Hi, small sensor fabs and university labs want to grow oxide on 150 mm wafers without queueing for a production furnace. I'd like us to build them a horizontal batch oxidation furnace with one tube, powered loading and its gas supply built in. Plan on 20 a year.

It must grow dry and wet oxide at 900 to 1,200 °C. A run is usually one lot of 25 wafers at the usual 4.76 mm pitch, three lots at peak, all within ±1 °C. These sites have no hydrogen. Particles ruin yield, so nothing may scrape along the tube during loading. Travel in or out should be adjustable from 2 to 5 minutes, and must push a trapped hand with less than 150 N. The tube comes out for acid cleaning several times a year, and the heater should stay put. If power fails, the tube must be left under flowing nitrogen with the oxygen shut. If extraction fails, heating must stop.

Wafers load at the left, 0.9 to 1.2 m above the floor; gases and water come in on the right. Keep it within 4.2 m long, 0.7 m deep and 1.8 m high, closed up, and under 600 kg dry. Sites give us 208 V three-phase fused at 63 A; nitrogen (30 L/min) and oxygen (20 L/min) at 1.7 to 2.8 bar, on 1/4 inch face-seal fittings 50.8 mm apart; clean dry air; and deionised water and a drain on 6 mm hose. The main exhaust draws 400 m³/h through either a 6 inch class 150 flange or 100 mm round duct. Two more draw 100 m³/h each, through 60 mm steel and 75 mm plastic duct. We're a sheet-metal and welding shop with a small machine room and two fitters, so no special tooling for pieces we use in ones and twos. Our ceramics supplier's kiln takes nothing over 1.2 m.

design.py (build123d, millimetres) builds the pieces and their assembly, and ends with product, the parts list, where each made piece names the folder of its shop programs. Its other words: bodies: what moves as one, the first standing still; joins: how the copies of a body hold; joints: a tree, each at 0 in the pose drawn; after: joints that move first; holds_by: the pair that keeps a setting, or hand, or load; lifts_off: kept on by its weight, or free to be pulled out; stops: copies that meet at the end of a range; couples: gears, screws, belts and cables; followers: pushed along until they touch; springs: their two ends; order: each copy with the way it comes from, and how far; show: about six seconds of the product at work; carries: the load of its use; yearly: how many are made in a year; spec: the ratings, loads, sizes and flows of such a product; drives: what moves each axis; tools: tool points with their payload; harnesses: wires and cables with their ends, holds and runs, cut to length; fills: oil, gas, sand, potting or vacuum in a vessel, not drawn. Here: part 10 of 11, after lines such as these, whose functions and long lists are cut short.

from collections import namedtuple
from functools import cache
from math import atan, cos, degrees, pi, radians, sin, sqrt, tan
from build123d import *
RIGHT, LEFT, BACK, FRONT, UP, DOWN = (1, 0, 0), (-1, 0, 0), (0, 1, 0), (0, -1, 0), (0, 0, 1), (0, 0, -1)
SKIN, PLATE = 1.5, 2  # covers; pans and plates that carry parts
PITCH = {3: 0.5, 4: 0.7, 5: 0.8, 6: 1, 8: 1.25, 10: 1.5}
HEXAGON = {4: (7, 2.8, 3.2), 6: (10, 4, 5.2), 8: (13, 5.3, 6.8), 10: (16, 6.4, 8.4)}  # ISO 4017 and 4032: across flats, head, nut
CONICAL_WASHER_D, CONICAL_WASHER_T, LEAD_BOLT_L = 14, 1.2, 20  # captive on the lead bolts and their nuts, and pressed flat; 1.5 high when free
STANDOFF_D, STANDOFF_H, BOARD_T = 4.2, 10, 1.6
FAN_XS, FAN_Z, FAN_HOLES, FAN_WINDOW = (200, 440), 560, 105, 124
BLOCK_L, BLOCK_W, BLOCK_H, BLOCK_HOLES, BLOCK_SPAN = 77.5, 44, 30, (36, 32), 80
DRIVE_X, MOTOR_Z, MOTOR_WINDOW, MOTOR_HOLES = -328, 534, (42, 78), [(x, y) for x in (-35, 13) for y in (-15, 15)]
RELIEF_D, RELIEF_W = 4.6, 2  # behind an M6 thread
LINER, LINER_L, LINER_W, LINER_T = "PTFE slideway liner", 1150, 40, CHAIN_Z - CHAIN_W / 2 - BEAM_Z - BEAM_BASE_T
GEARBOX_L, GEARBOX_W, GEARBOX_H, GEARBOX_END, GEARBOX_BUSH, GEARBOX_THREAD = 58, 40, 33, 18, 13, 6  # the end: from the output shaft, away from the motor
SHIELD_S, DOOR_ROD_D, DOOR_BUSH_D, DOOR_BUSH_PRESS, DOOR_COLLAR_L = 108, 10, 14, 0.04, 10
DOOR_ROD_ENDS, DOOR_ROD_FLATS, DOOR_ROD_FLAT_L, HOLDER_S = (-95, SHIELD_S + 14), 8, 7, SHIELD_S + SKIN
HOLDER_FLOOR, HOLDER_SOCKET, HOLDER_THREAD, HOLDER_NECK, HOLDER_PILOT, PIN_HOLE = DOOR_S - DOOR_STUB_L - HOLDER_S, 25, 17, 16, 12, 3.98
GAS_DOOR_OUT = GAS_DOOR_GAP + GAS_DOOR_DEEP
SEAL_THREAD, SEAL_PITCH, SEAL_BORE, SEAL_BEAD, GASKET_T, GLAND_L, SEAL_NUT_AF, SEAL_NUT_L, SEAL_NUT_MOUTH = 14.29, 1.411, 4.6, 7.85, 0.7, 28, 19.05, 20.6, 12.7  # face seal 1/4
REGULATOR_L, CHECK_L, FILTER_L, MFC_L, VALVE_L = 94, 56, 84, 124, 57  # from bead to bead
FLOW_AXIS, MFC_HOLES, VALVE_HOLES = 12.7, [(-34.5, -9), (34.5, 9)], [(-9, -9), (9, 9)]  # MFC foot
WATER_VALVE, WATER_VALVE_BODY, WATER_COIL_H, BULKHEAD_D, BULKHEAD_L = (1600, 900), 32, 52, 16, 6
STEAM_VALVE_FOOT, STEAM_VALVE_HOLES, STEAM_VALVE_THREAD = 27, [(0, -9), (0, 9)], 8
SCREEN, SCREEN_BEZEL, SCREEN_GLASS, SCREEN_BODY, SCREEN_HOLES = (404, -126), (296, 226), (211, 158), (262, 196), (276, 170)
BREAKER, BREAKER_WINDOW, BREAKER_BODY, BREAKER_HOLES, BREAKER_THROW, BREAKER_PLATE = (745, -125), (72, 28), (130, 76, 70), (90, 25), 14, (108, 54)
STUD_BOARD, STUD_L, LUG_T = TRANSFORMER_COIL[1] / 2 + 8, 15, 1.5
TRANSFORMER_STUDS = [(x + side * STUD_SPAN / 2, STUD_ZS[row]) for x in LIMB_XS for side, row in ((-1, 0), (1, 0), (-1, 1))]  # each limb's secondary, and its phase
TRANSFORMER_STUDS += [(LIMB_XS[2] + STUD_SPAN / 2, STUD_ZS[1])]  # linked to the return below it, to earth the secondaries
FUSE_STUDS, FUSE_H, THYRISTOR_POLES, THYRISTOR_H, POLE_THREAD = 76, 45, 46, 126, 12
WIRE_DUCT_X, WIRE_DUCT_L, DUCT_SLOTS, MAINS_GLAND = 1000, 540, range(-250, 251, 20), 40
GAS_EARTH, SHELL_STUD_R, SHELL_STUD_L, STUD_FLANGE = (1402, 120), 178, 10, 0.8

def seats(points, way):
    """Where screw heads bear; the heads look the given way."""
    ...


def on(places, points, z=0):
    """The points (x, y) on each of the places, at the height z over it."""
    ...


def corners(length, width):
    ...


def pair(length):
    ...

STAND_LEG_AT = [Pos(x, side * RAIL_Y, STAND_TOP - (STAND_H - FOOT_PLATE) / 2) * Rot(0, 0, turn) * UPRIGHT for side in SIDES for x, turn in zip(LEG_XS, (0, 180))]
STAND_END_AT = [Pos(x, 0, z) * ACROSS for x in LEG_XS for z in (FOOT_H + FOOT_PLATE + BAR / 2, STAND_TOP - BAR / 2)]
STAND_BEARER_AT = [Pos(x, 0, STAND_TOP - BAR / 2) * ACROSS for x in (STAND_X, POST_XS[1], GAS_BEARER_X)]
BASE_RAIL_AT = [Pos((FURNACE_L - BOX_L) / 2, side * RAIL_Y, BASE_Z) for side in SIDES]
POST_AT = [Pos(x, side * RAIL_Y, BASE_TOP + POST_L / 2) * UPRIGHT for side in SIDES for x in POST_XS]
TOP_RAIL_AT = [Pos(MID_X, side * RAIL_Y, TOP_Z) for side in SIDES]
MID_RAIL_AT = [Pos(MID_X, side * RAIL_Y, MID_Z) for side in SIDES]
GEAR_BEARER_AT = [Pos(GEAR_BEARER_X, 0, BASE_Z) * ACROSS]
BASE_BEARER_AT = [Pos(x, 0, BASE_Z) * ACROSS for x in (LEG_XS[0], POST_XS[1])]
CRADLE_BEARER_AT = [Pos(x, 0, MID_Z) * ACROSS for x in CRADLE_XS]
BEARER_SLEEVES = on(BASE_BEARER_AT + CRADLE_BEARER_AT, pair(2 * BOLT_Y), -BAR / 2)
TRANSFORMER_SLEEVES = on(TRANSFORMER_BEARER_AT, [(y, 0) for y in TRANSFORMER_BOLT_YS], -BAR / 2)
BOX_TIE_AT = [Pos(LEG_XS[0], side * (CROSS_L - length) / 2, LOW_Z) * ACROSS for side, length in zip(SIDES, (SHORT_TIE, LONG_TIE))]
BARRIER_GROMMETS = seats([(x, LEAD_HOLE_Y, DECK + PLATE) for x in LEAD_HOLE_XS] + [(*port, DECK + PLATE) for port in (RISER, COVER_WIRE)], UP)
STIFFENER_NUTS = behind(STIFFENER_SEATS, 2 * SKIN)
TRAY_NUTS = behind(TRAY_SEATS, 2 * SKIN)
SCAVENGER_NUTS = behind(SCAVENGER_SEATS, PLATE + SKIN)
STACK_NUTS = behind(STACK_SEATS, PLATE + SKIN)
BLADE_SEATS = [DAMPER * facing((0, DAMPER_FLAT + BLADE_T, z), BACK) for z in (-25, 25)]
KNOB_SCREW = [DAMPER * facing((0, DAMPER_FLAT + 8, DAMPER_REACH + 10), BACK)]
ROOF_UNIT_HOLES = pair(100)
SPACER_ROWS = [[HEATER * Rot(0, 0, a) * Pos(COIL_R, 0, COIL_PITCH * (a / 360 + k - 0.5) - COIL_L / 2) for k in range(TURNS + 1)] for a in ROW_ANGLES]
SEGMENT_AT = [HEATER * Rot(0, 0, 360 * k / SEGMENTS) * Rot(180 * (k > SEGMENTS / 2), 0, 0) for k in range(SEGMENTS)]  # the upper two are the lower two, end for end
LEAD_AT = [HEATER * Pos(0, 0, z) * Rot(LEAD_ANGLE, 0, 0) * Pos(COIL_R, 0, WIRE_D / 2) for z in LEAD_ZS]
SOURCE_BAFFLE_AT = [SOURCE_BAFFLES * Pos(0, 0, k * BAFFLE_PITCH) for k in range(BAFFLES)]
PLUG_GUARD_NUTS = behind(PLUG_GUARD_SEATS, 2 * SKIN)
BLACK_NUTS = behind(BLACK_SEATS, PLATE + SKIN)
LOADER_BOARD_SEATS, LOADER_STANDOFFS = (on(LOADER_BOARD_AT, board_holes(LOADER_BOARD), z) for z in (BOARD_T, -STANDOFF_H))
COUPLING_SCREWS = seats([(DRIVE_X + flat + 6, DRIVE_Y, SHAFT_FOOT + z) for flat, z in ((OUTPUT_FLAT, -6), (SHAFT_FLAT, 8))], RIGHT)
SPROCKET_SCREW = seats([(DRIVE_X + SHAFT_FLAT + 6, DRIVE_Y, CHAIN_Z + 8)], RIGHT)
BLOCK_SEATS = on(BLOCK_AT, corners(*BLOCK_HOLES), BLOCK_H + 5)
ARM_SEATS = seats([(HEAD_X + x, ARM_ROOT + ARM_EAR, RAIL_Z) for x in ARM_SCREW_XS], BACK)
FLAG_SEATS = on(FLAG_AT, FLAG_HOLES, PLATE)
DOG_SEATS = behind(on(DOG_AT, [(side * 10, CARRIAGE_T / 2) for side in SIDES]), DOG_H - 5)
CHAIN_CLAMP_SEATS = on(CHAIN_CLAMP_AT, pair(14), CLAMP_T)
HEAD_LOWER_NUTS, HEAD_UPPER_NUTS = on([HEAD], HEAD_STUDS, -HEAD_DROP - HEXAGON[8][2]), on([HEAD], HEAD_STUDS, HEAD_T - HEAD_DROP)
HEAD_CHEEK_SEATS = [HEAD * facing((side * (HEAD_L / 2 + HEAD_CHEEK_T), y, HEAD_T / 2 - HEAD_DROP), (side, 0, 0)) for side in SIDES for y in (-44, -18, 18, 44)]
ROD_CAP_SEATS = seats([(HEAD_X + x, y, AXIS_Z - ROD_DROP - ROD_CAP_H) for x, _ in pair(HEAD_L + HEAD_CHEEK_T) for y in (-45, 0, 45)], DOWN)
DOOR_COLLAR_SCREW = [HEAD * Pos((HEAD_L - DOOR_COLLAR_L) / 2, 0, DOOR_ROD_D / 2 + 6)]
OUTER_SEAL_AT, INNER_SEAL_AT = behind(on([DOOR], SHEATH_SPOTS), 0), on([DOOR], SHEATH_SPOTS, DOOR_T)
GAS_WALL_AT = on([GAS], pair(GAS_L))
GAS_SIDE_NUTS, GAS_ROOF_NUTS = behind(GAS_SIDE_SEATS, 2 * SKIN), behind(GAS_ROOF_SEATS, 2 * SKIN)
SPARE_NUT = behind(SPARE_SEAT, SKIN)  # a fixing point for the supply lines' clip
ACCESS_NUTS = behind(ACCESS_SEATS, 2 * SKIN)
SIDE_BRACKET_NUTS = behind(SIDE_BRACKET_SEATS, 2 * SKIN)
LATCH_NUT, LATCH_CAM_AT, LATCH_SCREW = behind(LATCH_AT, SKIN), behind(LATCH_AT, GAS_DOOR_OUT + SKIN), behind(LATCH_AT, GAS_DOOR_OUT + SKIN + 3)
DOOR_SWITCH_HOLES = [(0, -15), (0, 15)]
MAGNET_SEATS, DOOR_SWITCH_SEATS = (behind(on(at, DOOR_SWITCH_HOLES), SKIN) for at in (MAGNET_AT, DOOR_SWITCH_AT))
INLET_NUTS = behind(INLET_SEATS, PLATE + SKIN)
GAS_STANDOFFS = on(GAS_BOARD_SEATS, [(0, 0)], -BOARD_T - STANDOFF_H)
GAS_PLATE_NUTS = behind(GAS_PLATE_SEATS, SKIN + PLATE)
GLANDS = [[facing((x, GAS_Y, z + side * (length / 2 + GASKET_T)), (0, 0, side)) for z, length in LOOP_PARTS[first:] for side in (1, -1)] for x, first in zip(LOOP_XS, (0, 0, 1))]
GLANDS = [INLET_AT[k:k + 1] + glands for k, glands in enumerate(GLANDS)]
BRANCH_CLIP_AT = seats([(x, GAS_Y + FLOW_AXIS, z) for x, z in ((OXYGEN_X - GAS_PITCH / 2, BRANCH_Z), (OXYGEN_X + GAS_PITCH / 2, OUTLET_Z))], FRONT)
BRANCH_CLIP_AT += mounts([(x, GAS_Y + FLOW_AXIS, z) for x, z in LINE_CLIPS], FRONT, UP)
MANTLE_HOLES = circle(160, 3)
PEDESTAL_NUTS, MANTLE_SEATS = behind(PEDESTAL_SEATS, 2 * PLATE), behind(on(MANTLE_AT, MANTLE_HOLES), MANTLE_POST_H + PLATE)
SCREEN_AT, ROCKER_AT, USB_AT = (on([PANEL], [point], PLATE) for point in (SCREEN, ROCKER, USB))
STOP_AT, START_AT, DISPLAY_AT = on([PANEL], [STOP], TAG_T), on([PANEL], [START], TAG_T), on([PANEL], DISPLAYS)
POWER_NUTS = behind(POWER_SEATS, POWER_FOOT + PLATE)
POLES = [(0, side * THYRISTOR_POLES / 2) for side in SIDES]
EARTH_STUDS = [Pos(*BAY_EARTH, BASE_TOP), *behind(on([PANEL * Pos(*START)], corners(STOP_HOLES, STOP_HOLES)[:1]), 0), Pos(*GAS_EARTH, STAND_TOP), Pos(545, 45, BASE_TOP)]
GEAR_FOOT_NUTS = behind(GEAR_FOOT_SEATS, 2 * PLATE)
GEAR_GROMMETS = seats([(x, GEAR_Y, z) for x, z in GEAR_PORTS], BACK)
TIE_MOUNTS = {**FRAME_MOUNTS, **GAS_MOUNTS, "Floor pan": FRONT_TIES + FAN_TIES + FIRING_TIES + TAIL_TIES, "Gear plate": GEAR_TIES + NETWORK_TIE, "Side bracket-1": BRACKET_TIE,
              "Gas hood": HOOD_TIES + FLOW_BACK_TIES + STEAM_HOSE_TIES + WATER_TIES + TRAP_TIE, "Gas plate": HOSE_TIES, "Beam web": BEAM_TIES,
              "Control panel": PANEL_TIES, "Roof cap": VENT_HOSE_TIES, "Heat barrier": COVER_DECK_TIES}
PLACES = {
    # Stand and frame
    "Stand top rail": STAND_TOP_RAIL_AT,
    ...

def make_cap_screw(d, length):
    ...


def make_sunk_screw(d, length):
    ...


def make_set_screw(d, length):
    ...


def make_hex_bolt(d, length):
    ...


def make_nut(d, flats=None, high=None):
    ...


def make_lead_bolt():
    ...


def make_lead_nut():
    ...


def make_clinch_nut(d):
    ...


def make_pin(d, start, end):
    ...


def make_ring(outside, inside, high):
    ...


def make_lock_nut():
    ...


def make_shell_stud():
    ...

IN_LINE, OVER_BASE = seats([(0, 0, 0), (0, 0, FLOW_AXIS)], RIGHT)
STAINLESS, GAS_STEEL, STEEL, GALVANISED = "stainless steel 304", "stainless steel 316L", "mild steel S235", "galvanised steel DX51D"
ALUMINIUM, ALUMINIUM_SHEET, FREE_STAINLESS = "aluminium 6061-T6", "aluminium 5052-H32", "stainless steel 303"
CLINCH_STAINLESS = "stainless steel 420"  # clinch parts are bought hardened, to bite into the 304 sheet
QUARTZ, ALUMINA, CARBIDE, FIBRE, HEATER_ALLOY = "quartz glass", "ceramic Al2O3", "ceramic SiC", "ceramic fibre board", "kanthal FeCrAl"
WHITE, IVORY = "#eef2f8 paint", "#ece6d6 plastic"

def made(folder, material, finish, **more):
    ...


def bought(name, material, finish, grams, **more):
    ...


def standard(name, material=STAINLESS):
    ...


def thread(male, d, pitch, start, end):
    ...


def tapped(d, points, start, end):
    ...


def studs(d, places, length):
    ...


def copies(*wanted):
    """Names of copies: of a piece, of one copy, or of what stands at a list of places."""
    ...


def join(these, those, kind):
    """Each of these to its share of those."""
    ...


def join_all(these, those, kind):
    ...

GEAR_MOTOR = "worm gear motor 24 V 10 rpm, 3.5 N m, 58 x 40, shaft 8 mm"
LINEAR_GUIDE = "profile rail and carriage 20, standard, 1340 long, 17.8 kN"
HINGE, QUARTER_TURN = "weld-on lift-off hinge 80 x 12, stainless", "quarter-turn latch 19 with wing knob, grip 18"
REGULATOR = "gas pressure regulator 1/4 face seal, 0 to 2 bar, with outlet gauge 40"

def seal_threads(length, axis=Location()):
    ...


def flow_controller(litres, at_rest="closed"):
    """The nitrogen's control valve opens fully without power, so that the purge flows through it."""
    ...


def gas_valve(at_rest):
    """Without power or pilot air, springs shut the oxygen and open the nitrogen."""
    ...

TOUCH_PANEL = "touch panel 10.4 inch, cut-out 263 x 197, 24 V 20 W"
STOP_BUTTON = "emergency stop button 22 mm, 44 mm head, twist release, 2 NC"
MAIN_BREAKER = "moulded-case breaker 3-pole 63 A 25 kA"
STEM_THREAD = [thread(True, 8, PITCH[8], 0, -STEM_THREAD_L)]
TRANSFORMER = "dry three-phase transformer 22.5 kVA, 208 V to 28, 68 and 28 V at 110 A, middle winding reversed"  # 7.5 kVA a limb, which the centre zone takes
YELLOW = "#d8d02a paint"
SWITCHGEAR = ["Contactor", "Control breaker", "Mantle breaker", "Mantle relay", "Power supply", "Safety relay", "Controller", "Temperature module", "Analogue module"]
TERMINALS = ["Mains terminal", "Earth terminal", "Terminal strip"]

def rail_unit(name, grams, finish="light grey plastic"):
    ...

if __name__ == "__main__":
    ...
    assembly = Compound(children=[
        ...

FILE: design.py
        *[at * make_cap_screw(5, 25) for at in PLACES["Cap screw M5x25"]],  # Cap screw M5x25
        *[at * make_cap_screw(5, 30) for at in PLACES["Cap screw M5x30"]],  # Cap screw M5x30
        *[at * make_cap_screw(5, 50) for at in PLACES["Cap screw M5x50"]],  # Cap screw M5x50
        *[at * make_cap_screw(6, 12) for at in PLACES["Cap screw M6x12"]],  # Cap screw M6x12
        *[at * make_cap_screw(6, 20) for at in PLACES["Cap screw M6x20"]],  # Cap screw M6x20
        *[at * make_cap_screw(6, 30) for at in PLACES["Cap screw M6x30"]],  # Cap screw M6x30
        *[at * make_cap_screw(6, 35) for at in PLACES["Cap screw M6x35"]],  # Cap screw M6x35
        *[at * make_cap_screw(8, 25) for at in PLACES["Cap screw M8x25"]],  # Cap screw M8x25
        *[at * make_cap_screw(8, 55) for at in PLACES["Cap screw M8x55"]],  # Cap screw M8x55
        *[at * make_sunk_screw(6, 25) for at in PLACES["Sunk screw M6x25"]],  # Sunk screw M6x25
        *[at * make_set_screw(4, 6) for at in PLACES["Set screw M4x6"]],  # Set screw M4x6
        *[at * make_set_screw(4, 8) for at in PLACES["Set screw M4x8"]],  # Set screw M4x8
        *[at * make_hex_bolt(8, 60) for at in PLACES["Bolt M8x60"]],  # Bolt M8x60
        *[at * make_hex_bolt(8, 90) for at in PLACES["Bolt M8x90"]],  # Bolt M8x90
        *[at * make_hex_bolt(8, 100) for at in PLACES["Bolt M8x100"]],  # Bolt M8x100
        *[at * make_nut(6) for at in PLACES["Nut M6"]],  # Nut M6
        *[at * make_nut(8) for at in PLACES["Nut M8"]],  # Nut M8
        *[at * make_nut(10) for at in PLACES["Nut M10"]],  # Nut M10
        *[at * make_lead_bolt() for at in PLACES["Lead bolt"]],  # Lead bolt
        *[at * make_lead_nut() for at in PLACES["Lead nut"]],  # Lead nut
        *[at * make_clinch_nut(4) for at in PLACES["Clinch nut M4"]],  # Clinch nut M4
        *[at * make_clinch_nut(5) for at in PLACES["Clinch nut M5"]],  # Clinch nut M5
        *[at * make_pin(6, 0, 15) for at in PLACES["Earth stud"]],  # Earth stud
        *[at * make_shell_stud() for at in PLACES["Shell stud"]],  # Shell stud
        *[at * make_lock_nut() for at in PLACES["Earth lock nut"]],  # Earth lock nut
        *[at * make_ring(STANDOFF_D, 3, STANDOFF_H) for at in PLACES["Standoff"]],  # Standoff
    ])

product = {
    "name": "Mini-batch oxidation tube furnace",
    "yearly": 20,
    "pieces": {
        # Stand and frame
        "Stand top rail": made("stand_top_rail", STAINLESS, "stainless"),
        "Stand low rail": made("stand_low_rail", STAINLESS, "stainless"),
        "Stand leg": made("stand_leg", STAINLESS, "stainless"),
        "Stand post": made("stand_post", STAINLESS, "stainless"),
        "Stand cross rail": made("stand_cross_rail", STAINLESS, "stainless"),
        "Stand tie rail": made("stand_tie_rail", STAINLESS, "stainless"),
        "Stand sleeve": made("stand_sleeve", STAINLESS, "stainless"),
        "Foot plate": made("foot_plate", STAINLESS, "stainless"),
        "Weld nut": bought("weld nut DIN 929 M10", STAINLESS, "stainless", 11, threads=[thread(False, 10, 1.5, 0, 8)]),
        "Levelling foot": bought("levelling foot, fixed base M10 x 52, base 30, 350 kg", STAINLESS, "stainless", 95, threads=[thread(True, 10, 1.5, 23, 75)]),
        "Front base rail": made("front_base_rail", STEEL, WHITE),
        "Rear base rail": made("rear_base_rail", STEEL, WHITE),
        "Front left post": made("front_left_post", STEEL, WHITE),
        "Front right post": made("front_right_post", STEEL, WHITE),
        "Rear left post": made("rear_left_post", STEEL, WHITE),
        "Rear right post": made("rear_right_post", STEEL, WHITE),
        "Top rail": made("top_rail", STEEL, WHITE),
        "Front mid rail": made("front_mid_rail", STEEL, WHITE),
        "Rear mid rail": made("rear_mid_rail", STEEL, WHITE),
        "Low rail": made("low_rail", STEEL, WHITE),
        "Cross rail": made("cross_rail", STEEL, WHITE),
        "Tie rail": made("tie_rail", STEEL, WHITE),
        "Bearer": made("bearer", STEEL, WHITE),
        "Transformer bearer": made("transformer_bearer", STEEL, WHITE),
        "Frame sleeve": made("frame_sleeve", STEEL, WHITE),
        "Cable bar": made("cable_bar", STEEL, WHITE),
        "Box rail": made("box_rail", STEEL, WHITE),
        "Outer stub": made("outer_stub", STEEL, WHITE),
        "Inner stub": made("inner_stub", STEEL, WHITE),
        "Short box tie": made("short_box_tie", STEEL, WHITE),
        "Long box tie": made("long_box_tie", STEEL, WHITE),
        "Post mount": made("post_mount", STEEL, WHITE),
        "Mount rib": made("mount_rib", STEEL, WHITE),
        # Covers
        "Roof cap": made("roof_cap", STAINLESS, "stainless"),
        "End panel": made("end_panel", STAINLESS, "stainless"),
        "Upper rear panel": made("upper_rear_panel", STAINLESS, "stainless"),
        "Lower rear panel": made("lower_rear_panel", STAINLESS, "stainless"),
        "Floor pan": made("floor_pan", GALVANISED, "zinc steel"),
        "Heat barrier": made("heat_barrier", ALUMINIUM_SHEET, "aluminium"),
        "Heater cover": made("heater_cover", STAINLESS, "stainless"),
        "Cover switch": bought("panel interlock switch with plunger and screw terminals, 1 NO, 24 V, 125 C", "PBT", "black plastic", 20),
        "Cover stiffener": made("cover_stiffener", STAINLESS, "stainless"),
        "Cover cheek": made("cover_cheek", ALUMINIUM, WHITE),
        "Panel cheek": made("panel_cheek", ALUMINIUM, WHITE),
        "Control panel": made("control_panel", "steel DC01", WHITE),
        "Panel sill": made("panel_sill", STAINLESS, "stainless"),
        "Bottom strip": made("bottom_strip", STAINLESS, "stainless"),
        "Cable tray": made("cable_tray", GALVANISED, "zinc steel"),
        "Box cover": made("box_cover", STAINLESS, "stainless"),
        "Box end": made("box_end", STAINLESS, "stainless"),
        "Box floor": made("box_floor", STEEL, WHITE),
        "Box lid": made("box_lid", STAINLESS, "stainless"),
        "Rating plate": made("rating_plate", ALUMINIUM_SHEET, "#1c2f66 paint"),
        "Serial plate": made("serial_plate", ALUMINIUM_SHEET, "#1c2f66 paint"),
        "Screen tag": made("screen_tag", ALUMINIUM_SHEET, "black paint"),
        # Scavenger, stack and roof
        "Scavenger barrel": made("scavenger_barrel", STAINLESS, "chrome"),
        "Scavenger back": made("scavenger_back", STAINLESS, "stainless"),
        "Scavenger front": made("scavenger_front", STAINLESS, "chrome"),
        "Scavenger stub": made("scavenger_stub", STAINLESS, "stainless"),
        "Stack pipe": made("stack_pipe", STAINLESS, "chrome"),
        "Stack foot": made("stack_foot", STAINLESS, "stainless"),
        "Stack flange": made("stack_flange", ALUMINIUM, WHITE),
        "Flange plug": bought("push-in hole plug 22, hexagon head", "PA6", "white plastic", 14),
        "Duct adaptor": made("duct_adaptor", ALUMINIUM, "aluminium"),
        "Damper duct": made("damper_duct", STAINLESS, "stainless"),
        "Damper bush": made("damper_bush", STAINLESS, "stainless"),
        "Damper shaft": made("damper_shaft", "brass C360", "brass"),
        "Damper clip": standard("DIN6799 6"),
        "Damper blade": made("damper_blade", STAINLESS, "stainless"),
        "Damper knob": made("damper_knob", "acetal (POM)", "white plastic"),
        "Wave washer": bought("wave spring washer 8 x 14 x 0.15, for 8 mm shaft, 25 N", "spring steel", "bright steel", 0.12, flexible=True),
        "Knob shim": bought("shim ring DIN988 8 x 14 x 0.2", STAINLESS, "stainless", 0.16),
        "Exhaust switch": bought("exhaust monitor, three differential pressure switches 20 to 200 Pa in one case, contacts in series, 24 V, 85 C", "PC", "#4fb0c0 plastic", 420, threads=tapped(4, ROOF_UNIT_HOLES, 0, 8)),
        "Stack probe": made("stack_probe", STAINLESS, "stainless"),
        "Scavenger probe": made("scavenger_probe", STAINLESS, "stainless"),
        "Vent probe": made("vent_probe", STAINLESS, "stainless"),
        "Signal box": bought("network and alarm interface in a case, 24 V 5 W", "ABS", "white plastic", 600, threads=tapped(4, ROOF_UNIT_HOLES, 0, 8)),
        "Roof grommet": bought("rubber grommet, hole 10, bore 5, sheet 1.5", "silicone", "black rubber", 1),
        # Heater and tube
        "End coil": made("end_coil", HEATER_ALLOY, "dark grey steel"),
        "Centre coil": made("centre_coil", HEATER_ALLOY, "dark grey steel"),
        "Power lead": made("power_lead", HEATER_ALLOY, "dark grey steel"),
        "First spacer": made("first_spacer", ALUMINA, "white plastic"),
        "Coil spacer": made("coil_spacer", ALUMINA, "white plastic"),
        "Anchor spacer": made("anchor_spacer", ALUMINA, "white plastic"),
        "Last spacer": made("last_spacer", ALUMINA, "white plastic"),
        "Guide rod": made("guide_rod", HEATER_ALLOY, "dark grey steel"),
        "Rod stop": made("rod_stop", HEATER_ALLOY, "dark grey steel"),
        "Front inner strip": made("front_inner_strip", FIBRE, IVORY),
        "Inner strip": made("inner_strip", FIBRE, IVORY),
        "Front outer segment": made("front_outer_segment", FIBRE, IVORY),
        "Outer segment": made("outer_segment", FIBRE, IVORY),
        "Rear outer segment": made("rear_outer_segment", FIBRE, IVORY),
        "Heater shell": made("heater_shell", STAINLESS, "stainless"),
        "Shell strip": made("shell_strip", STAINLESS, "stainless"),
        "Lead bush": made("lead_bush", "ceramic steatite", "white plastic"),
        "Lead packing": made("lead_packing", FIBRE, IVORY),  # soft blanket of the same fibre
        "Spike holder": made("spike_holder", STAINLESS, "stainless"),
        "Spike thermocouple": bought("double thermocouple type R, alumina 4 x 97, 1400 C", ALUMINA, "white plastic", 40),
        "Vestibule": made("vestibule", FIBRE, IVORY),
        "End block": made("end_block", FIBRE, IVORY),
        "End ring": made("end_ring", STAINLESS, "stainless"),
        "Soft collar": made("soft_collar", FIBRE, IVORY),  # blanket of the same fibre, which hugs the tube
        "Collar spacer": made("collar_spacer", STAINLESS, "stainless"),
        "Collar ring": made("collar_ring", STAINLESS, "stainless"),
        "Heater cradle": made("heater_cradle", ALUMINIUM, "aluminium"),
        "Heater strap": made("heater_strap", STAINLESS, "stainless"),
        "Shell pin": standard("ISO2338 6x16"),
        "Barrier grommet": bought("rubber grommet, hole 32, bore 25, sheet 2", "silicone", "black rubber", 4),
        "Process tube": made("process_tube", QUARTZ, "clear"),
        "Mouth collar": made("mouth_collar", FIBRE, IVORY),  # soft blanket, which follows the heater's setting
        "Dome collar": made("dome_collar", FIBRE, IVORY),
        "Dome sleeve": made("dome_sleeve", STAINLESS, "stainless"),
        "Dome lining": made("dome_lining", FIBRE, IVORY),
        "Dome plug": made("dome_plug", FIBRE, IVORY),  # soft blanket sewn in silica cloth, which follows the heater's setting
        "Plug guard": made("plug_guard", STAINLESS, "stainless"),
        "Profile thermocouple": bought("profile thermocouple, three junctions type R, quartz sheath 8 x 1000", QUARTZ, "white plastic", 150),
        "Well fitting": bought("PTFE compression clamp fitting 13 to 8, bored through", "PTFE", "white plastic", 22),
        "Baffle": made("baffle", QUARTZ, "clear"),
        "Source baffle": made("source_baffle", QUARTZ, "white plastic"),  # white opaque quartz
        "Baffle tie": made("baffle_tie", QUARTZ, "clear"),
        # Loader
        "Console": made("console", STAINLESS, "stainless"),
        "Left console side": made("left_console_side", STAINLESS, "stainless"),
        "Right console side": made("right_console_side", STAINLESS, "stainless"),
        "Black panel": made("black_panel", ALUMINIUM_SHEET, "black paint"),
        "Toggle switch": bought("toggle switch M12, automatic or manual, 6 A", "brass", "chrome", 18, threads=[thread(True, 12, 0.75, 0, -10)]),
        "Speed potentiometer": bought("panel potentiometer M12 with knob, 10k linear", "ABS", "black plastic", 20, threads=[thread(True, 12, 0.75, 0, -10)]),
        "In button": bought("panel push button 16, momentary, green, 2 A", "PC", "#2f6b3a plastic", 12, threads=[thread(True, 16, 1, 0, -12)]),
        "Out button": bought("panel push button 16, momentary, red, 2 A", "PC", "#7a1f24 plastic", 12, threads=[thread(True, 16, 1, 0, -12)]),
        "Loader lamp": bought("pilot lamp 16, LED 24 V 0.3 W", "PC", "#7a1f24 plastic", 10, threads=[thread(True, 16, 1, 0, -12)]),
        "Panel nut M12": bought("panel nut M12 x 0.75", "brass", "nickel", 2, threads=[thread(False, 12, 0.75, 0, 3)]),
        "Panel nut M16": bought("panel nut M16 x 1", "brass", "nickel", 3, threads=[thread(False, 16, 1, 0, 3)]),
        "Console grommet": bought("rubber grommet, hole 10, bore 6, sheet 2", "silicone", "black rubber", 1),
        "Loader board": made("loader_board", "FR4", "green plastic"),
        "Loader post": made("loader_post", ALUMINIUM, "aluminium"),
        "Nut plate": made("nut_plate", STEEL, "zinc steel"),
        "Cross head": made("cross_head", ALUMINIUM, "aluminium"),

        "Motor bracket": made("motor_bracket", ALUMINIUM_SHEET, "aluminium"),
        "Worm gearbox": bought(GEAR_MOTOR, "zinc alloy", "zinc alloy", 230, threads=tapped(4, MOTOR_HOLES, 0, -GEARBOX_THREAD)),
        "Loader motor": bought(GEAR_MOTOR, "nickel steel", "nickel", 160),
        "Motor tags": bought(GEAR_MOTOR, "brass", "brass", 0.22),
        "Gear motor shaft": bought(GEAR_MOTOR, "steel", "steel", 18.7),
        "Shaft coupling": made("shaft_coupling", FREE_STAINLESS, "stainless"),
        "Drive shaft": made("drive_shaft", FREE_STAINLESS, "stainless"),
        "Bearing outer ring": {"bought": "BEARING 6000"},
        "Bearing inner ring": {"bought": "BEARING 6000"},
        "Drive sprocket": made("drive_sprocket", FREE_STAINLESS, "stainless"),
        "Idler sprocket": made("idler_sprocket", "bronze CuSn12", "bronze"),
        "Idler pin": made("idler_pin", FREE_STAINLESS, "stainless"),
        "Ladder chain": bought("ladder chain, pitch 9, 288 links, stainless", STAINLESS, "stainless", 130),
        "Chain liner": made("chain_liner", LINER, "white plastic"),
        "Beam base": made("beam_base", ALUMINIUM, "black anodised"),
        "Beam grommet": bought("rubber cable bush 10 x 10, bore 6", "silicone", "black rubber", 1),
        "Beam web": made("beam_web", ALUMINIUM, "aluminium"),
        "Beam end": made("beam_end", ALUMINIUM, "aluminium"),
        "Beam cover": made("beam_cover", STAINLESS, "chrome"),
        "Chain cover": made("chain_cover", STAINLESS, "chrome"),
        "Rubber buffer": bought("rubber buffer 10 x 10, stud M4", "rubber", "black rubber", 3, threads=[thread(True, 4, 0.7, 0, -10)]),
        "Limit switch": bought("inductive limit sensor, flat 30 x 16 x 10, 3 mm, PNP NC 24 V", "PBT", "yellow plastic", 15),
        "Linear rail": bought(LINEAR_GUIDE, "bearing steel", "ground steel", 2960),
        "Rail block": bought(LINEAR_GUIDE, "bearing steel", "ground steel", 300, threads=tapped(5, corners(*BLOCK_HOLES), BLOCK_H, BLOCK_H - 6)),
        "Carriage plate": made("carriage_plate", ALUMINIUM, "aluminium"),
        "Limit flag": made("limit_flag", GALVANISED, "zinc steel"),
        "Chain dog": made("chain_dog", ALUMINIUM, "aluminium"),
        "Chain clamp": made("chain_clamp", ALUMINIUM, "aluminium"),
        "Carriage arm": made("carriage_arm", ALUMINIUM, "aluminium"),
        "Arm dowel": standard("ISO2338 6x16"),
        "Head stud": standard("ROD M8x50"),
        "Head plate": made("head_plate", ALUMINIUM, "aluminium"),
        "Head cheek": made("head_cheek", ALUMINIUM, "aluminium"),
        "Rod cap": made("rod_cap", ALUMINIUM, "aluminium"),
        "Cantilever rod": made("cantilever_rod", CARBIDE, "#3a3d40 plastic"),
        "Rod shank": made("rod_shank", STAINLESS, "stainless"),
        "Rod sheath": made("rod_sheath", QUARTZ, "clear"),
        "Door bush": bought("sintered bush 10 x 14 x 20", "sintered bronze", "bronze", 10),
        "Door rod": made("door_rod", FREE_STAINLESS, "stainless", threads=[thread(True, 6, 1, SHIELD_S + RELIEF_W, DOOR_ROD_ENDS[1])]),
        "Door collar": made("door_collar", FREE_STAINLESS, "stainless"),
        "Door spring": made("door_spring", STAINLESS, "stainless"),
        "Outer door": made("outer_door", STAINLESS, "chrome"),
        "Door holder": made("door_holder", FREE_STAINLESS, "stainless", threads=[thread(False, 6, 1, 0, HOLDER_THREAD - 3)]),
        "Door pin": standard("ISO2338 4x24"),
        "Quartz door": made("quartz_door", QUARTZ, "clear"),
        "Door stub": made("door_stub", QUARTZ, "clear"),
        "Door packing": made("door_packing", FIBRE, IVORY),
        "Door seal": made("door_seal", QUARTZ, "clear"),
        "Boat end": made("boat_end", QUARTZ, "clear"),
        "Boat rail": made("boat_rail", QUARTZ, "clear"),
        "Wafer": bought("silicon wafer 150", "crystal silicon", "dark grey steel", 27, prop=True),
        # Gas cabinet
        "Gas floor": made("gas_floor", STAINLESS, "stainless"),
        "Gas front": made("gas_front", STAINLESS, "stainless"),
        "Gas left wall": made("gas_left_wall", STAINLESS, "stainless"),
        "Gas right wall": made("gas_right_wall", STAINLESS, "stainless"),
        "Gas hood": made("gas_hood", STAINLESS, "stainless"),
        "Access plate": made("access_plate", STAINLESS, "stainless"),
        "Side bracket": made("side_bracket", STAINLESS, "stainless"),
        "Gas door": made("gas_door", STAINLESS, "stainless"),
        "Gas door seal": made("gas_door_seal", "foam", "black rubber"),
        "Hinge pin half": bought(HINGE, STAINLESS, "stainless", 50),
        "Hinge door half": bought(HINGE, STAINLESS, "stainless", 30),
        "Latch housing": bought(QUARTER_TURN, "zinc", "chrome", 30, threads=[thread(True, 19, 1, 0, -14)]),
        "Latch wing": bought(QUARTER_TURN, "zinc", "black paint", 45, threads=tapped(5, [(0, 0)], -GAS_DOOR_OUT - SKIN - 2.8, -10)),
        "Latch cam": bought("latch cam 42, square 8", "steel", "zinc steel", 20),
        "Latch nut": bought("panel nut M19 x 1", "brass", "nickel", 6, threads=[thread(False, 19, 1, 0, 4)]),
        "Door switch": bought("coded magnetic safety door switch, 2 NC, 24 V", "PBT", "red plastic", 45, threads=tapped(4, DOOR_SWITCH_HOLES, 0, 9)),
        "Door magnet": bought("coded actuator for a magnetic door switch", "PBT", "red plastic", 25, threads=tapped(4, DOOR_SWITCH_HOLES, 0, 9)),
        "Inlet plate": made("inlet_plate", STAINLESS, "stainless"),
        "Inlet tag": made("inlet_tag", ALUMINIUM_SHEET, "black paint"),
        "Vent pipe": made("vent_pipe", STAINLESS, "chrome"),
        "Vent sleeve": bought("silicone duct sleeve 70 x 55", "silicone", "#8c2a2a rubber", 105),
        "Vent cap": made("vent_cap", "PP", "white plastic"),
        "Air line": made("air_line", GAS_STEEL, "stainless"),
        "Wall grommet": bought("rubber grommet, hole 32, bore 25, sheet 1.5", "silicone", "black rubber", 4),
        "Hose grommet": bought("rubber grommet, hole 10, bore 6, sheet 1.5", "silicone", "black rubber", 1),
        "Relay board": made("relay_board", "FR4", "green plastic"),
        "Flow board": made("flow_board", "FR4", "green plastic"),
        # Gas loops and bubbler
        "Gas plate": made("gas_plate", STAINLESS, "stainless"),
        "Regulator": bought(REGULATOR, GAS_STEEL, "stainless", 790, threads=seal_threads(REGULATOR_L, OVER_BASE) + tapped(5, VALVE_HOLES, 0, 7)),
        "Regulator dial": bought(REGULATOR, GAS_STEEL, "white paint", 9),
        "Check valve": bought("gas check valve 1/4 face seal, 2.3 kPa", GAS_STEEL, "stainless", 95, threads=seal_threads(CHECK_L)),
        "Gas filter": bought("inline gas filter 1/4 face seal, 30 slm, 3 nm", GAS_STEEL, "stainless", 171, threads=seal_threads(FILTER_L, IN_LINE)),
        "Nitrogen controller": flow_controller(30, "open"),
        "Oxygen controller": flow_controller(20),
        "Carrier controller": flow_controller(2),
        "Purge valve": gas_valve("open"),
        "Gas valve": gas_valve("closed"),
        "Pilot manifold": bought("manifold of four 3/2 solenoid pilot valves, 24 V 1 W, tube clamp fitting 6", "aluminium", "grey plastic", 320, threads=tapped(4, MFC_HOLES, 0, 7)),
        "Seal gland": bought("face seal weld gland 1/4, tube 6, 28 long", GAS_STEEL, "stainless", 8),
        "Seal nut": bought("face seal female nut 1/4", GAS_STEEL, "stainless", 25, threads=[thread(False, SEAL_THREAD, SEAL_PITCH, -SEAL_NUT_MOUTH, -1)]),
        "Seal gasket": bought("metal seal gasket 1/4 face seal, in its retainer clip", GAS_STEEL, "silver", 0.6, flexible=True),
        "Seal plug": bought("face seal male plug 1/4", GAS_STEEL, "stainless", 28, threads=[thread(True, SEAL_THREAD, SEAL_PITCH, 4.8, 13)]),
        "Weld tee": bought("miniature butt weld tee 6", GAS_STEEL, "stainless", 6),
        "Weld elbow": bought("miniature butt weld elbow 6", GAS_STEEL, "stainless", 5),
        "Spool tube": made("spool_tube", GAS_STEEL, "stainless"),
        "Cross tube": made("cross_tube", GAS_STEEL, "stainless"),
        "Branch clip": bought("tube clip 6, 12.7 to the axis, M4", "PA6", "white plastic", 2, threads=tapped(4, [(0, 0)], 0, 7.5)),
        "Dry line": made("dry_line", GAS_STEEL, "stainless"),
        "Carrier line": made("carrier_line", GAS_STEEL, "stainless"),
        "Pedestal": made("pedestal", STAINLESS, "stainless"),
        "Tray rim": made("tray_rim", STAINLESS, "stainless"),
        "Mantle post": made("stand_sleeve", STAINLESS, "stainless"),
        "Heating mantle": bought("heating mantle for a 2 L flask, 208 V 400 W, with thermostat and thermal fuse", "aluminium", "aluminium", 1900, threads=tapped(5, MANTLE_HOLES, 0, 10)),
        "Bubbler flask": made("bubbler_flask", QUARTZ, "clear"),
        "Flask stopper": made("flask_stopper", "PTFE", "white plastic"),
        "Fill nozzle": bought("PFA non-return nozzle for hose 6, stem 6 x 70", "PFA", "white plastic", 8, threads=STEM_THREAD),
        "Level probe": bought("optical level sensor, quartz stem 6 x 148, two switch points, PNP 24 V, 125 C", QUARTZ, "white plastic", 15, threads=STEM_THREAD),
        "Water thermocouple": bought("thermocouple type K, quartz sheath 6 x 178", QUARTZ, "white plastic", 15, threads=STEM_THREAD),
        "Water valve": bought("PTFE solenoid dosing valve, normally closed, 30 ml/min at 2 bar, 24 V 3 W, bulkhead push-in inlet for hose 6", "PTFE", "white plastic", 150, threads=[thread(True, BULKHEAD_D, 1, 0, -BULKHEAD_L)]),
        "Steam line": made("steam_line", "PFA", "white plastic", flexible=True),
        "Steam hose": made("steam_hose", "PFA", "white plastic", flexible=True),
        "Injector": made("injector", QUARTZ, "clear"),
        "Joint clamp": bought("spring clip for a ball joint 28/15", STAINLESS, "stainless", 40),
        "Line union": bought("PFA compression clamp union 6, bored through", "PFA", "white plastic", 9),
        "Steam union": bought("PFA compression clamp union 10, bored through", "PFA", "white plastic", 14),
        "Vent union": bought("PFA compression clamp union, tube 10 to hose 10 x 8", "PFA", "white plastic", 14),
        "Steam valve": bought("PFA 3/2-way diaphragm valve, air operated, normally to vent, compression clamp ends 10, foot with M4 inserts, 150 C", "PFA", "white plastic", 140,
                              threads=[{"male": False, "d": 4, "pitch": PITCH[4], "from": [x, -STEAM_VALVE_FOOT, z], "to": [x, STEAM_VALVE_THREAD - STEAM_VALVE_FOOT, z]} for x, z in STEAM_VALVE_HOLES]),
        "Valve post": made("valve_post", STAINLESS, "stainless"),
        "Condensate trap": bought("condensate trap 0.3 L with float drain, compression ports 10, bulkhead push-in drain for hose 6, 150 C", GAS_STEEL, "stainless", 450, threads=[thread(True, BULKHEAD_D, 1, 0, -BULKHEAD_L)]),
        "Vent nozzle": made("vent_nozzle", STAINLESS, "stainless"),
        "Trace heater": bought("silicone heating tape with lagging, 208 V 60 W, double insulated, with thermostat 120 C and thermal fuse", "silicone", "#b5482a rubber", 150),
        # Control panel and power bay
        "Screen plate": made("screen_plate", "steel DC01", WHITE),
        "Touch screen": bought(TOUCH_PANEL, "PC-ABS V0", "#8790a0 plastic", 2300, threads=tapped(4, corners(*SCREEN_HOLES), 0, 7)),
        "Screen glass": bought(TOUCH_PANEL, "glass", "#7fa3d8 plastic", 120),
        "Rocker switch": bought("lit rocker switch 39 x 20, snap-in, 24 V 10 A", "PA6", "#6e1c2c plastic", 12),
        "USB socket": bought("panel USB-A socket, snap-in", "PA6", "dark grey plastic", 8),
        "Bubbler display": bought("panel temperature controller 48 x 24, snap-in, type K, 24 V, logic output", "PC V0", "#20262e plastic", 100),
        "Limit display": bought("panel overtemperature cut-out 48 x 24, snap-in, type R, 24 V, latching relay", "PC V0", "#20262e plastic", 100),
        "Display tag": made("display_tag", ALUMINIUM_SHEET, "black paint"),
        "Stop plate": made("stop_plate", ALUMINIUM_SHEET, YELLOW),
        "Start plate": made("start_plate", ALUMINIUM_SHEET, YELLOW),
        "Breaker plate": made("breaker_plate", ALUMINIUM_SHEET, YELLOW),
        "Stop body": bought(STOP_BUTTON, "PA6", "light grey plastic", 55, threads=[thread(True, 22, 1.5, 0, -16)]),
        "Stop head": bought(STOP_BUTTON, "PA6", "#b0203a plastic", 15),
        "Start button": bought("industrial push button 22 mm, flush, lit, 1 NO, 24 V", "PA6", "light grey plastic", 45, threads=[thread(True, 22, 1.5, 0, -16)]),
        "Panel nut M22": bought("fixing ring M22 x 1.5", "PA6", "black plastic", 3, threads=[thread(False, 22, 1.5, 0, 6)]),
        "Main breaker": bought(MAIN_BREAKER, "BMC", "#20262e plastic", 950, threads=tapped(5, corners(*BREAKER_HOLES), -BREAKER_BODY[2], 10 - BREAKER_BODY[2])),
        "Breaker handle": bought(MAIN_BREAKER, "PA6", "grey plastic", 12),
        "Breaker bracket": made("breaker_bracket", GALVANISED, "zinc steel"),
        "Transformer": bought(TRANSFORMER, "steel", "dark grey paint", 84000),
        "Transformer windings": bought(TRANSFORMER, "copper", "copper", 41000, threads=studs(8, seats([(x, -STUD_BOARD, z) for x, z in TRANSFORMER_STUDS], FRONT), STUD_L)),
        "Thyristor unit": bought("zero-crossing thyristor module 160 A on its heat sink, 120 W loss, with fan 24 V 3 W and thermal cut-out 90 C", "aluminium", "black anodised", 2100, threads=tapped(6, POLES, THYRISTOR_H, THYRISTOR_H - POLE_THREAD)),
        "Zone fuse": bought("semiconductor fuse 140 A in a stud holder", "ceramic steatite", "white plastic", 260, threads=studs(8, on([Pos()], pair(FUSE_STUDS), FUSE_H), STUD_L)),
        "Current transformer": bought("current transformer with transducer, 150 A to 10 V, window 23, with feet", "PC V0", "black plastic", 280),
        "Cable post": made("cable_post", GALVANISED, "zinc steel"),
        "Gear plate": made("gear_plate", GALVANISED, "zinc steel"),
        "DIN rail": bought("top-hat rail 35 x 7.5, 640 long", "steel", "zinc steel", 230),
        "Wire duct": bought("slotted wiring duct 40 x 60, 540 long", "PVC", "grey plastic", 180),
        "Duct cover": bought("snap-on cover for a wiring duct 40, 540 long", "PVC", "grey plastic", 55, flexible=True),
        "Tie mount": bought("self-adhesive cable tie mount 19 x 19, heat-stabilised, 105 C", "PA6", "white plastic", 1),
        "Fan plate": made("fan_plate", GALVANISED, "zinc steel"),
        "Contactor": rail_unit("contactor 3-pole 65 A, coil 24 V DC, 1 NC mirror contact", 556),
        "Control breaker": rail_unit("circuit breaker 2-pole C6 400 V", 136),
        "Mantle breaker": rail_unit("residual current circuit breaker with overcurrent protection, 2-pole C6 30 mA 240 V", 190),
        "Mantle relay": rail_unit("solid-state relay for a 35 rail, 240 V 10 A, input 24 V", 180, "dark grey plastic"),
        "Power supply": rail_unit("switching power supply for a 35 rail, 208 V to 24 V 5 A 120 W, 40 wide", 432),
        "Safety relay": rail_unit("two-channel emergency stop relay for a 35 rail, 24 V, 3 NO", 190, "yellow plastic"),
        "Controller": rail_unit("process controller for a 35 rail, 24 V, 16 inputs, 16 outputs, RS-485, Ethernet", 420, "dark grey plastic"),
        "Temperature module": rail_unit("PLC thermocouple module 24 V, 4 inputs, RS-485", 180, "dark grey plastic"),
        "Analogue module": rail_unit("PLC analogue module 24 V, 8 in 4 out, RS-485", 180, "dark grey plastic"),
        "Mains terminal": rail_unit("three-pole feed-through screw terminal for a 35 rail, 35 mm2 125 A", 165),
        "Earth terminal": rail_unit("rail earth terminal 35 mm2", 75, "#7fb52e plastic"),
        "Terminal strip": rail_unit("block of ten rail terminals 2.5 mm2 24 A", 75),
        "Cabinet fan": bought("mains axial fan 120 x 120 x 38, 230 V 20 W, 160 m3/h", "aluminium", "black paint", 550, threads=tapped(4, corners(FAN_HOLES, FAN_HOLES), 0, 10)),
        "Mains gland": bought("cable gland M40, 19 to 28", "PA6", "grey plastic", 60, threads=[thread(True, MAINS_GLAND, 1.5, 0, -13)]),
        "Gland nut": bought("gland lock nut M40", "PA6", "grey plastic", 8, threads=[thread(False, MAINS_GLAND, 1.5, 0, 7)]),
        # Fasteners
        "Button screw M3x6": standard("ISO7380 M3x6"),
        "Button screw M3x10": standard("ISO7380 M3x10"),
        "Button screw M3x16": standard("ISO7380 M3x16"),
        "Button screw M4x8": standard("ISO7380 M4x8"),
        "Button screw M4x10": standard("ISO7380 M4x10"),
        "Washer M4": standard("ISO7089 M4"),
        "Button screw M5x8": standard("ISO7380 M5x8"),
        "Button screw M5x10": standard("ISO7380 M5x10"),
        "Button screw M5x20": standard("ISO7380 M5x20"),
        "Button screw M6x16": standard("ISO7380 M6x16"),
        "Button screw M6x20": standard("ISO7380 M6x20"),
        "Cap screw M4x25": standard("ISO4762 M4x25"),
        "Cap screw M5x10": standard("ISO4762 M5x10"),
        "Cap screw M5x16": standard("ISO4762 M5x16"),
        "Cap screw M5x20": standard("ISO4762 M5x20"),
        "Cap screw M5x25": standard("ISO4762 M5x25"),
        "Cap screw M5x30": standard("ISO4762 M5x30"),
        "Cap screw M5x50": standard("ISO4762 M5x50"),
        "Cap screw M6x12": standard("ISO4762 M6x12"),
        "Cap screw M6x20": standard("ISO4762 M6x20"),
        "Cap screw M6x30": standard("ISO4762 M6x30"),
        "Cap screw M6x35": standard("ISO4762 M6x35"),
        "Cap screw M8x25": standard("ISO4762 M8x25"),
        "Cap screw M8x55": standard("ISO4762 M8x55"),
        "Sunk screw M6x25": standard("ISO10642 M6x25"),
        "Set screw M4x6": standard("ISO4026 M4x6"),
        "Set screw M4x8": standard("ISO4026 M4x8"),
        "Bolt M8x60": standard("ISO4017 M8x60"),
        "Bolt M8x90": standard("ISO4017 M8x90"),
        "Bolt M8x100": standard("ISO4017 M8x100"),
        "Nut M6": standard("ISO4032 M6"),
        "Nut M8": standard("ISO4032 M8"),
        "Nut M10": standard("ISO4032 M10"),
        "Lead bolt": bought("hexagon bolt M8 x 20 with captive conical spring washer", STAINLESS, "stainless", 14, threads=[thread(True, 8, PITCH[8], 0, CONICAL_WASHER_T - LEAD_BOLT_L)]),
        "Lead nut": bought("hexagon nut M8 with captive conical spring washer", STAINLESS, "stainless", 6, threads=[thread(False, 8, PITCH[8], CONICAL_WASHER_T, CONICAL_WASHER_T + HEXAGON[8][2])]),
        "Clinch nut M4": standard("CLINCH M4", CLINCH_STAINLESS),
        "Clinch nut M5": standard("CLINCH M5", CLINCH_STAINLESS),
        "Earth stud": standard("STUD M6x15", CLINCH_STAINLESS),
        "Shell stud": bought("weld stud ISO 13918 PT, M6 thread, 10 long", STAINLESS, "stainless", 3, threads=[thread(True, 6, PITCH[6], STUD_FLANGE, STUD_FLANGE + SHELL_STUD_L)]),
        "Earth lock nut": standard("ISO7040 M6"),
        "Standoff": standard("STANDOFF M3x10", CLINCH_STAINLESS),
    },
    "bodies": {
        "frame": [],
        "carriage": copies("Rail block", "Carriage plate", "Limit flag", "Chain dog", "Chain clamp", "Carriage arm", "Head stud", "Head plate", "Head cheek", "Rod cap", "Door bush", "Door spring",
                           "Arm dowel", "Rod shank", "Cantilever rod", "Rod sheath", "Boat end", "Boat rail", "Wafer", "Baffle", PLACES["Baffle tie"][3:],
                           BLOCK_SEATS + ARM_SEATS + FLAG_SEATS + DOG_SEATS + CHAIN_CLAMP_SEATS + HEAD_LOWER_NUTS + HEAD_UPPER_NUTS + HEAD_CHEEK_SEATS + ROD_CAP_SEATS),
        "tube door": copies("Door rod", "Door collar", DOOR_COLLAR_SCREW, "Outer door", "Door holder", "Door pin", "Quartz door", "Door stub", "Door packing", "Door seal"),
        "drive shaft": copies("Gear motor shaft", "Shaft coupling", "Drive shaft", "Bearing inner ring", "Drive sprocket", COUPLING_SCREWS + SPROCKET_SCREW),
        "idler": copies("Idler sprocket"),
        "gas door": copies("Gas door", "Hinge door half", "Latch housing", "Latch nut", "Door magnet", MAGNET_SEATS),
        "latch": copies("Latch wing", "Latch cam", LATCH_SCREW),
        "damper": copies("Damper shaft", "Damper clip", "Damper blade", "Knob shim", "Damper knob", BLADE_SEATS + KNOB_SCREW),
        "stop button": copies("Stop head"),
        "breaker handle": copies("Breaker handle"),
    },
    "joins": [
        # Stand: TIG welded
        *join("Stand leg", "Stand top rail", "weld"), *join("Stand leg", "Stand low rail", "weld"),
        *join("Stand post", "Stand top rail", "weld"), *join("Stand post", "Stand low rail", "weld"),
        *join(STAND_END_AT, STAND_LEG_AT[:2], "weld"), *join(STAND_END_AT, STAND_LEG_AT[2:], "weld"),
        *join_all([STAND_BEARER_AT], ["Stand top rail"], "weld"), *join("Stand sleeve", "Stand cross rail", "weld"),
        *join("Foot plate", "Stand leg", "weld"), *join("Weld nut", "Foot plate", "weld"),
        # Frame: MIG welded, then powder coated
        *join(POST_AT, BASE_RAIL_AT, "weld"), *join(POST_AT, MID_RAIL_AT, "weld"), *join(POST_AT, TOP_RAIL_AT, "weld"), *join(POST_AT[:2], "Low rail", "weld"),
        *join_all([BASE_BEARER_AT, GEAR_BEARER_AT, "Transformer bearer", "Cross rail-1"], [BASE_RAIL_AT], "weld"),
        *join_all([CRADLE_BEARER_AT], [MID_RAIL_AT, "Cable bar"], "weld"), *join(BEARER_SLEEVES, "Bearer", "weld"), *join(TRANSFORMER_SLEEVES, "Transformer bearer", "weld"),
        *join_all(["Cross rail-2", "Cross rail-3"], [POST_AT[0::2]], "weld"), *join_all(["Cross rail-4", "Tie rail"], [POST_AT[1::2]], "weld"),
        *join("Outer stub", BASE_RAIL_AT, "weld"), *join("Inner stub", BASE_RAIL_AT, "weld"),
        *join("Outer stub", "Box rail", "weld"), *join("Inner stub", "Box rail", "weld"), *join("Box rail", POST_AT[0::2], "weld"),
        *join(BOX_TIE_AT, "Box rail", "weld"), *join_all([BOX_TIE_AT, "Bearer-1", "Mount rib"], ["Post mount"], "weld"), *join("Box floor", BASE_RAIL_AT, "weld"),
        *join("Screen tag", "Heater cover", "glue"), *join(BARRIER_GROMMETS, "Heat barrier", "snap"), *join(GEAR_GROMMETS, "Gear plate", "snap"), *join("Roof grommet", "Roof cap", "snap"),
        # Scavenger and stack: TIG welds; the duct's socket is bonded and sealed with silicone for 250 C
        *join_all(["Scavenger back", "Scavenger front", "Scavenger stub"], ["Scavenger barrel"], "weld"), *join(SCAVENGER_NUTS, "End panel", "press"),
        *join("Stack foot", "Stack pipe", "weld"), *join(STACK_NUTS, "Roof cap", "press"), *join("Stack probe", "Stack pipe", "weld"),
        *join_all(["Scavenger probe"], ["Scavenger stub", "Scavenger back"], "weld"), *join("Vent probe", "Vent pipe", "weld"), *join("Hose grommet", "Gas left wall", "snap"),
        *join("Flange plug", "Stack flange", "press"), *join("Damper duct", "Duct adaptor", "glue"), *join("Damper bush", "Damper duct", "weld"), *join("Damper clip", "Damper shaft", "snap"),
        *join(STIFFENER_NUTS, "Cover stiffener", "press"), *join(TRAY_NUTS, "Cable tray", "press"),
        *join("End coil", "Centre coil", "weld"), *join("Power lead", "End coil", "weld"), *join(LEAD_AT[1:3], "Centre coil", "weld"),
        *join("Rod stop", "Guide rod", "weld"), *join([at for row in SPACER_ROWS for at in row[1:-1]], "Guide rod", "linked"),  # the spacers are strung on the rods, and captive only between the welded stops
        *join("Spike holder", "Shell strip", "weld"), *join_all(["Shell strip", "End ring"], ["Heater shell"], "weld"), *join("Shell stud", "End ring-2", "weld"),
        *join_all(["Lead bush", "Front inner strip"], ["Front outer segment"], "glue"), *join_all(["Vestibule"], [SEGMENT_AT], "glue"),
        *join("Lead packing", "Lead bush", "glue"), *join("Shell pin", "Heater shell", "weld"), *join("Heater shell", "Heater cradle", "rests"),
        *join("Process tube", "End block", "rests"), *join("Mouth collar", "End panel", "glue"), *join("Dome collar", "Gas left wall", "glue"),
        *join("Dome sleeve", "Gas left wall", "weld"), *join("Dome lining", "Dome sleeve", "glue"), *join("Dome plug", "Dome sleeve", "rests"),
        *join_all(["Well fitting"], ["Process tube", "Profile thermocouple"], "clamp"),
        # Quartz is fused in the flame
        *join_all([SOURCE_BAFFLE_AT], [PLACES["Baffle tie"][:3]], "weld"), *join_all(["Baffle"], [PLACES["Baffle tie"][3:]], "weld"),
        *join(SOURCE_BAFFLE_AT, "Process tube", "rests"),
        # Loader
        *join_all(["Left console side", "Right console side"], ["Console"], "weld"), *join(BLACK_NUTS + LOADER_STANDOFFS, "Console", "press"), *join("Console grommet", "Black panel", "snap"),
        *join("Beam grommet", "Beam base", "press"), *join("Chain liner", "Beam base", "glue"), *join("Bearing outer ring", "Cross head", "press"), *join("Bearing inner ring", "Drive shaft", "press"),
        *join("Door bush", "Head cheek", "press"), *join_all(["Rod cap"], ["Rod shank"], "clamp"), *join("Rod sheath", "Cantilever rod", "rests"),
        *join("Arm dowel", "Carriage plate", "press"), *join("Cantilever rod", "Rod shank", "glue"),  # ceramic cement
        *join("Door stub", "Quartz door", "weld"), *join("Door pin", "Door holder", "press"),
        *join("Door packing", "Quartz door", "glue"), *join(OUTER_SEAL_AT, "Door packing", "glue"), *join(INNER_SEAL_AT, "Door packing", "glue"),  # silica cement
        *join_all(["Baffle", "Boat end"], ["Rod sheath"], "rests"), *join_all(["Boat rail"], ["Boat end"], "weld"),
        *join_all(["Wafer"], ["Boat rail-3", "Boat rail-4"], "rests"),
        # Gas cabinet: TIG welded
        *join_all(["Gas front", GAS_WALL_AT], ["Gas floor"], "weld"), *join(GAS_WALL_AT, "Gas front", "weld"), *join("Vent pipe", "Gas hood", "weld"),
        *join("Hinge pin half", "Gas right wall", "weld"), *join("Hinge door half", "Gas door", "weld"), *join("Gas door seal", "Gas right wall", "glue"), *join("Inlet tag", "Gas hood", "glue"),
        *join(ACCESS_NUTS + GAS_ROOF_NUTS, "Gas front", "press"), *join(GAS_SIDE_NUTS, GAS_WALL_AT, "press"), *join(GAS_STANDOFFS + PLUG_GUARD_NUTS, "Gas left wall", "press"),
        *join(SIDE_BRACKET_NUTS, "Side bracket", "press"), *join(PEDESTAL_NUTS + EARTH_STUDS[2:3], "Gas floor", "press"), *join(INLET_NUTS + SPARE_NUT, "Gas hood", "press"), *join(GAS_PLATE_NUTS, "Gas plate", "press"),
        *join_all(["Vent sleeve"], ["Vent pipe", "Vent cap"], "press"), *join("Pilot manifold", "Air line", "clamp"),
        *join("Wall grommet", "Gas left wall", "snap"),
        *join("Seal gasket", "Seal gland", "clamp"),  # the clip holds it only until the nut crushes it between the beads
        *join("Regulator dial", "Regulator", "press"),  # they come as one unit
        # Gas lines: orbital welds
        *[weld for glands in GLANDS for k in (-7, -5, -3) for weld in join([glands[k]], [glands[k + 1]], "weld")],
        *[weld for glands in GLANDS[:2] for weld in join(glands[:1], glands[1:2], "weld")],
        *join(GLANDS[0][2:4], "Spool tube", "weld"), *join(GLANDS[1][2:4], "Weld tee-1", "weld"), *join([GLANDS[2][0], GLANDS[0][-1]], "Weld elbow", "weld"),
        *join("Cross tube", "Weld tee", "weld"), *join("Cross tube", "Weld elbow", "weld"), *join(BRANCH_CLIP_AT[:2], "Cross tube", "snap"),
        *join(BRANCH_CLIP_AT[2:4], "Dry line", "clamp"), *join(BRANCH_CLIP_AT[4:], "Carrier line", "clamp"),  # the clips' jaws grip the upright lines
        *join_all([GLANDS[1][-1:], "Dry line"], ["Weld tee-2"], "weld"), *join(GLANDS[2][-1:], "Carrier line", "weld"),
        # Bubbler
        *join("Bubbler flask", "Heating mantle", "rests"), *join("Flask stopper", "Bubbler flask", "press"),  # a taper, seated and drawn by hand
        *join_all(["Joint clamp"], ["Process tube", "Injector"], "clamp"),
        *join_all(["Line union-1", "Steam union-2"], ["Injector"], "clamp"), *join_all(["Line union-2", "Steam union-1"], ["Bubbler flask"], "clamp"),
        *join_all(["Steam union-1", "Steam valve"], ["Steam line"], "clamp"), *join_all(["Steam union-2", "Steam valve"], ["Steam hose"], "clamp"),
        *join_all(["Tray rim", "Mantle post", "Valve post"], ["Pedestal"], "weld"), *join("Vent nozzle", "Vent pipe", "weld"),

        *join("Line union-3", "Dry line", "clamp"), *join("Line union-4", "Carrier line", "clamp"), *join("Vent union-1", "Vent nozzle", "clamp"),
        # Control panel and power bay
        *join_all(["Display tag", "Breaker plate"], ["Control panel"], "glue"), *join(EARTH_STUDS[1:2], "Control panel", "press"),
        *join("Screen glass", "Touch screen", "glue"),  # they come as one unit
        *join(DISPLAY_AT, "Control panel", "snap"), *join(ROCKER_AT + USB_AT, "Screen plate", "snap"), *join(POWER_NUTS + GEAR_FOOT_NUTS + EARTH_STUDS[::3], "Floor pan", "press"),
        *join_all(SWITCHGEAR, ["DIN rail-1"], "snap"), *join_all(TERMINALS, ["DIN rail-2"], "snap"), *join("Duct cover", "Wire duct", "snap"),
        *[pair for host, places in TIE_MOUNTS.items() for pair in join(places, host, "glue")],
    ],
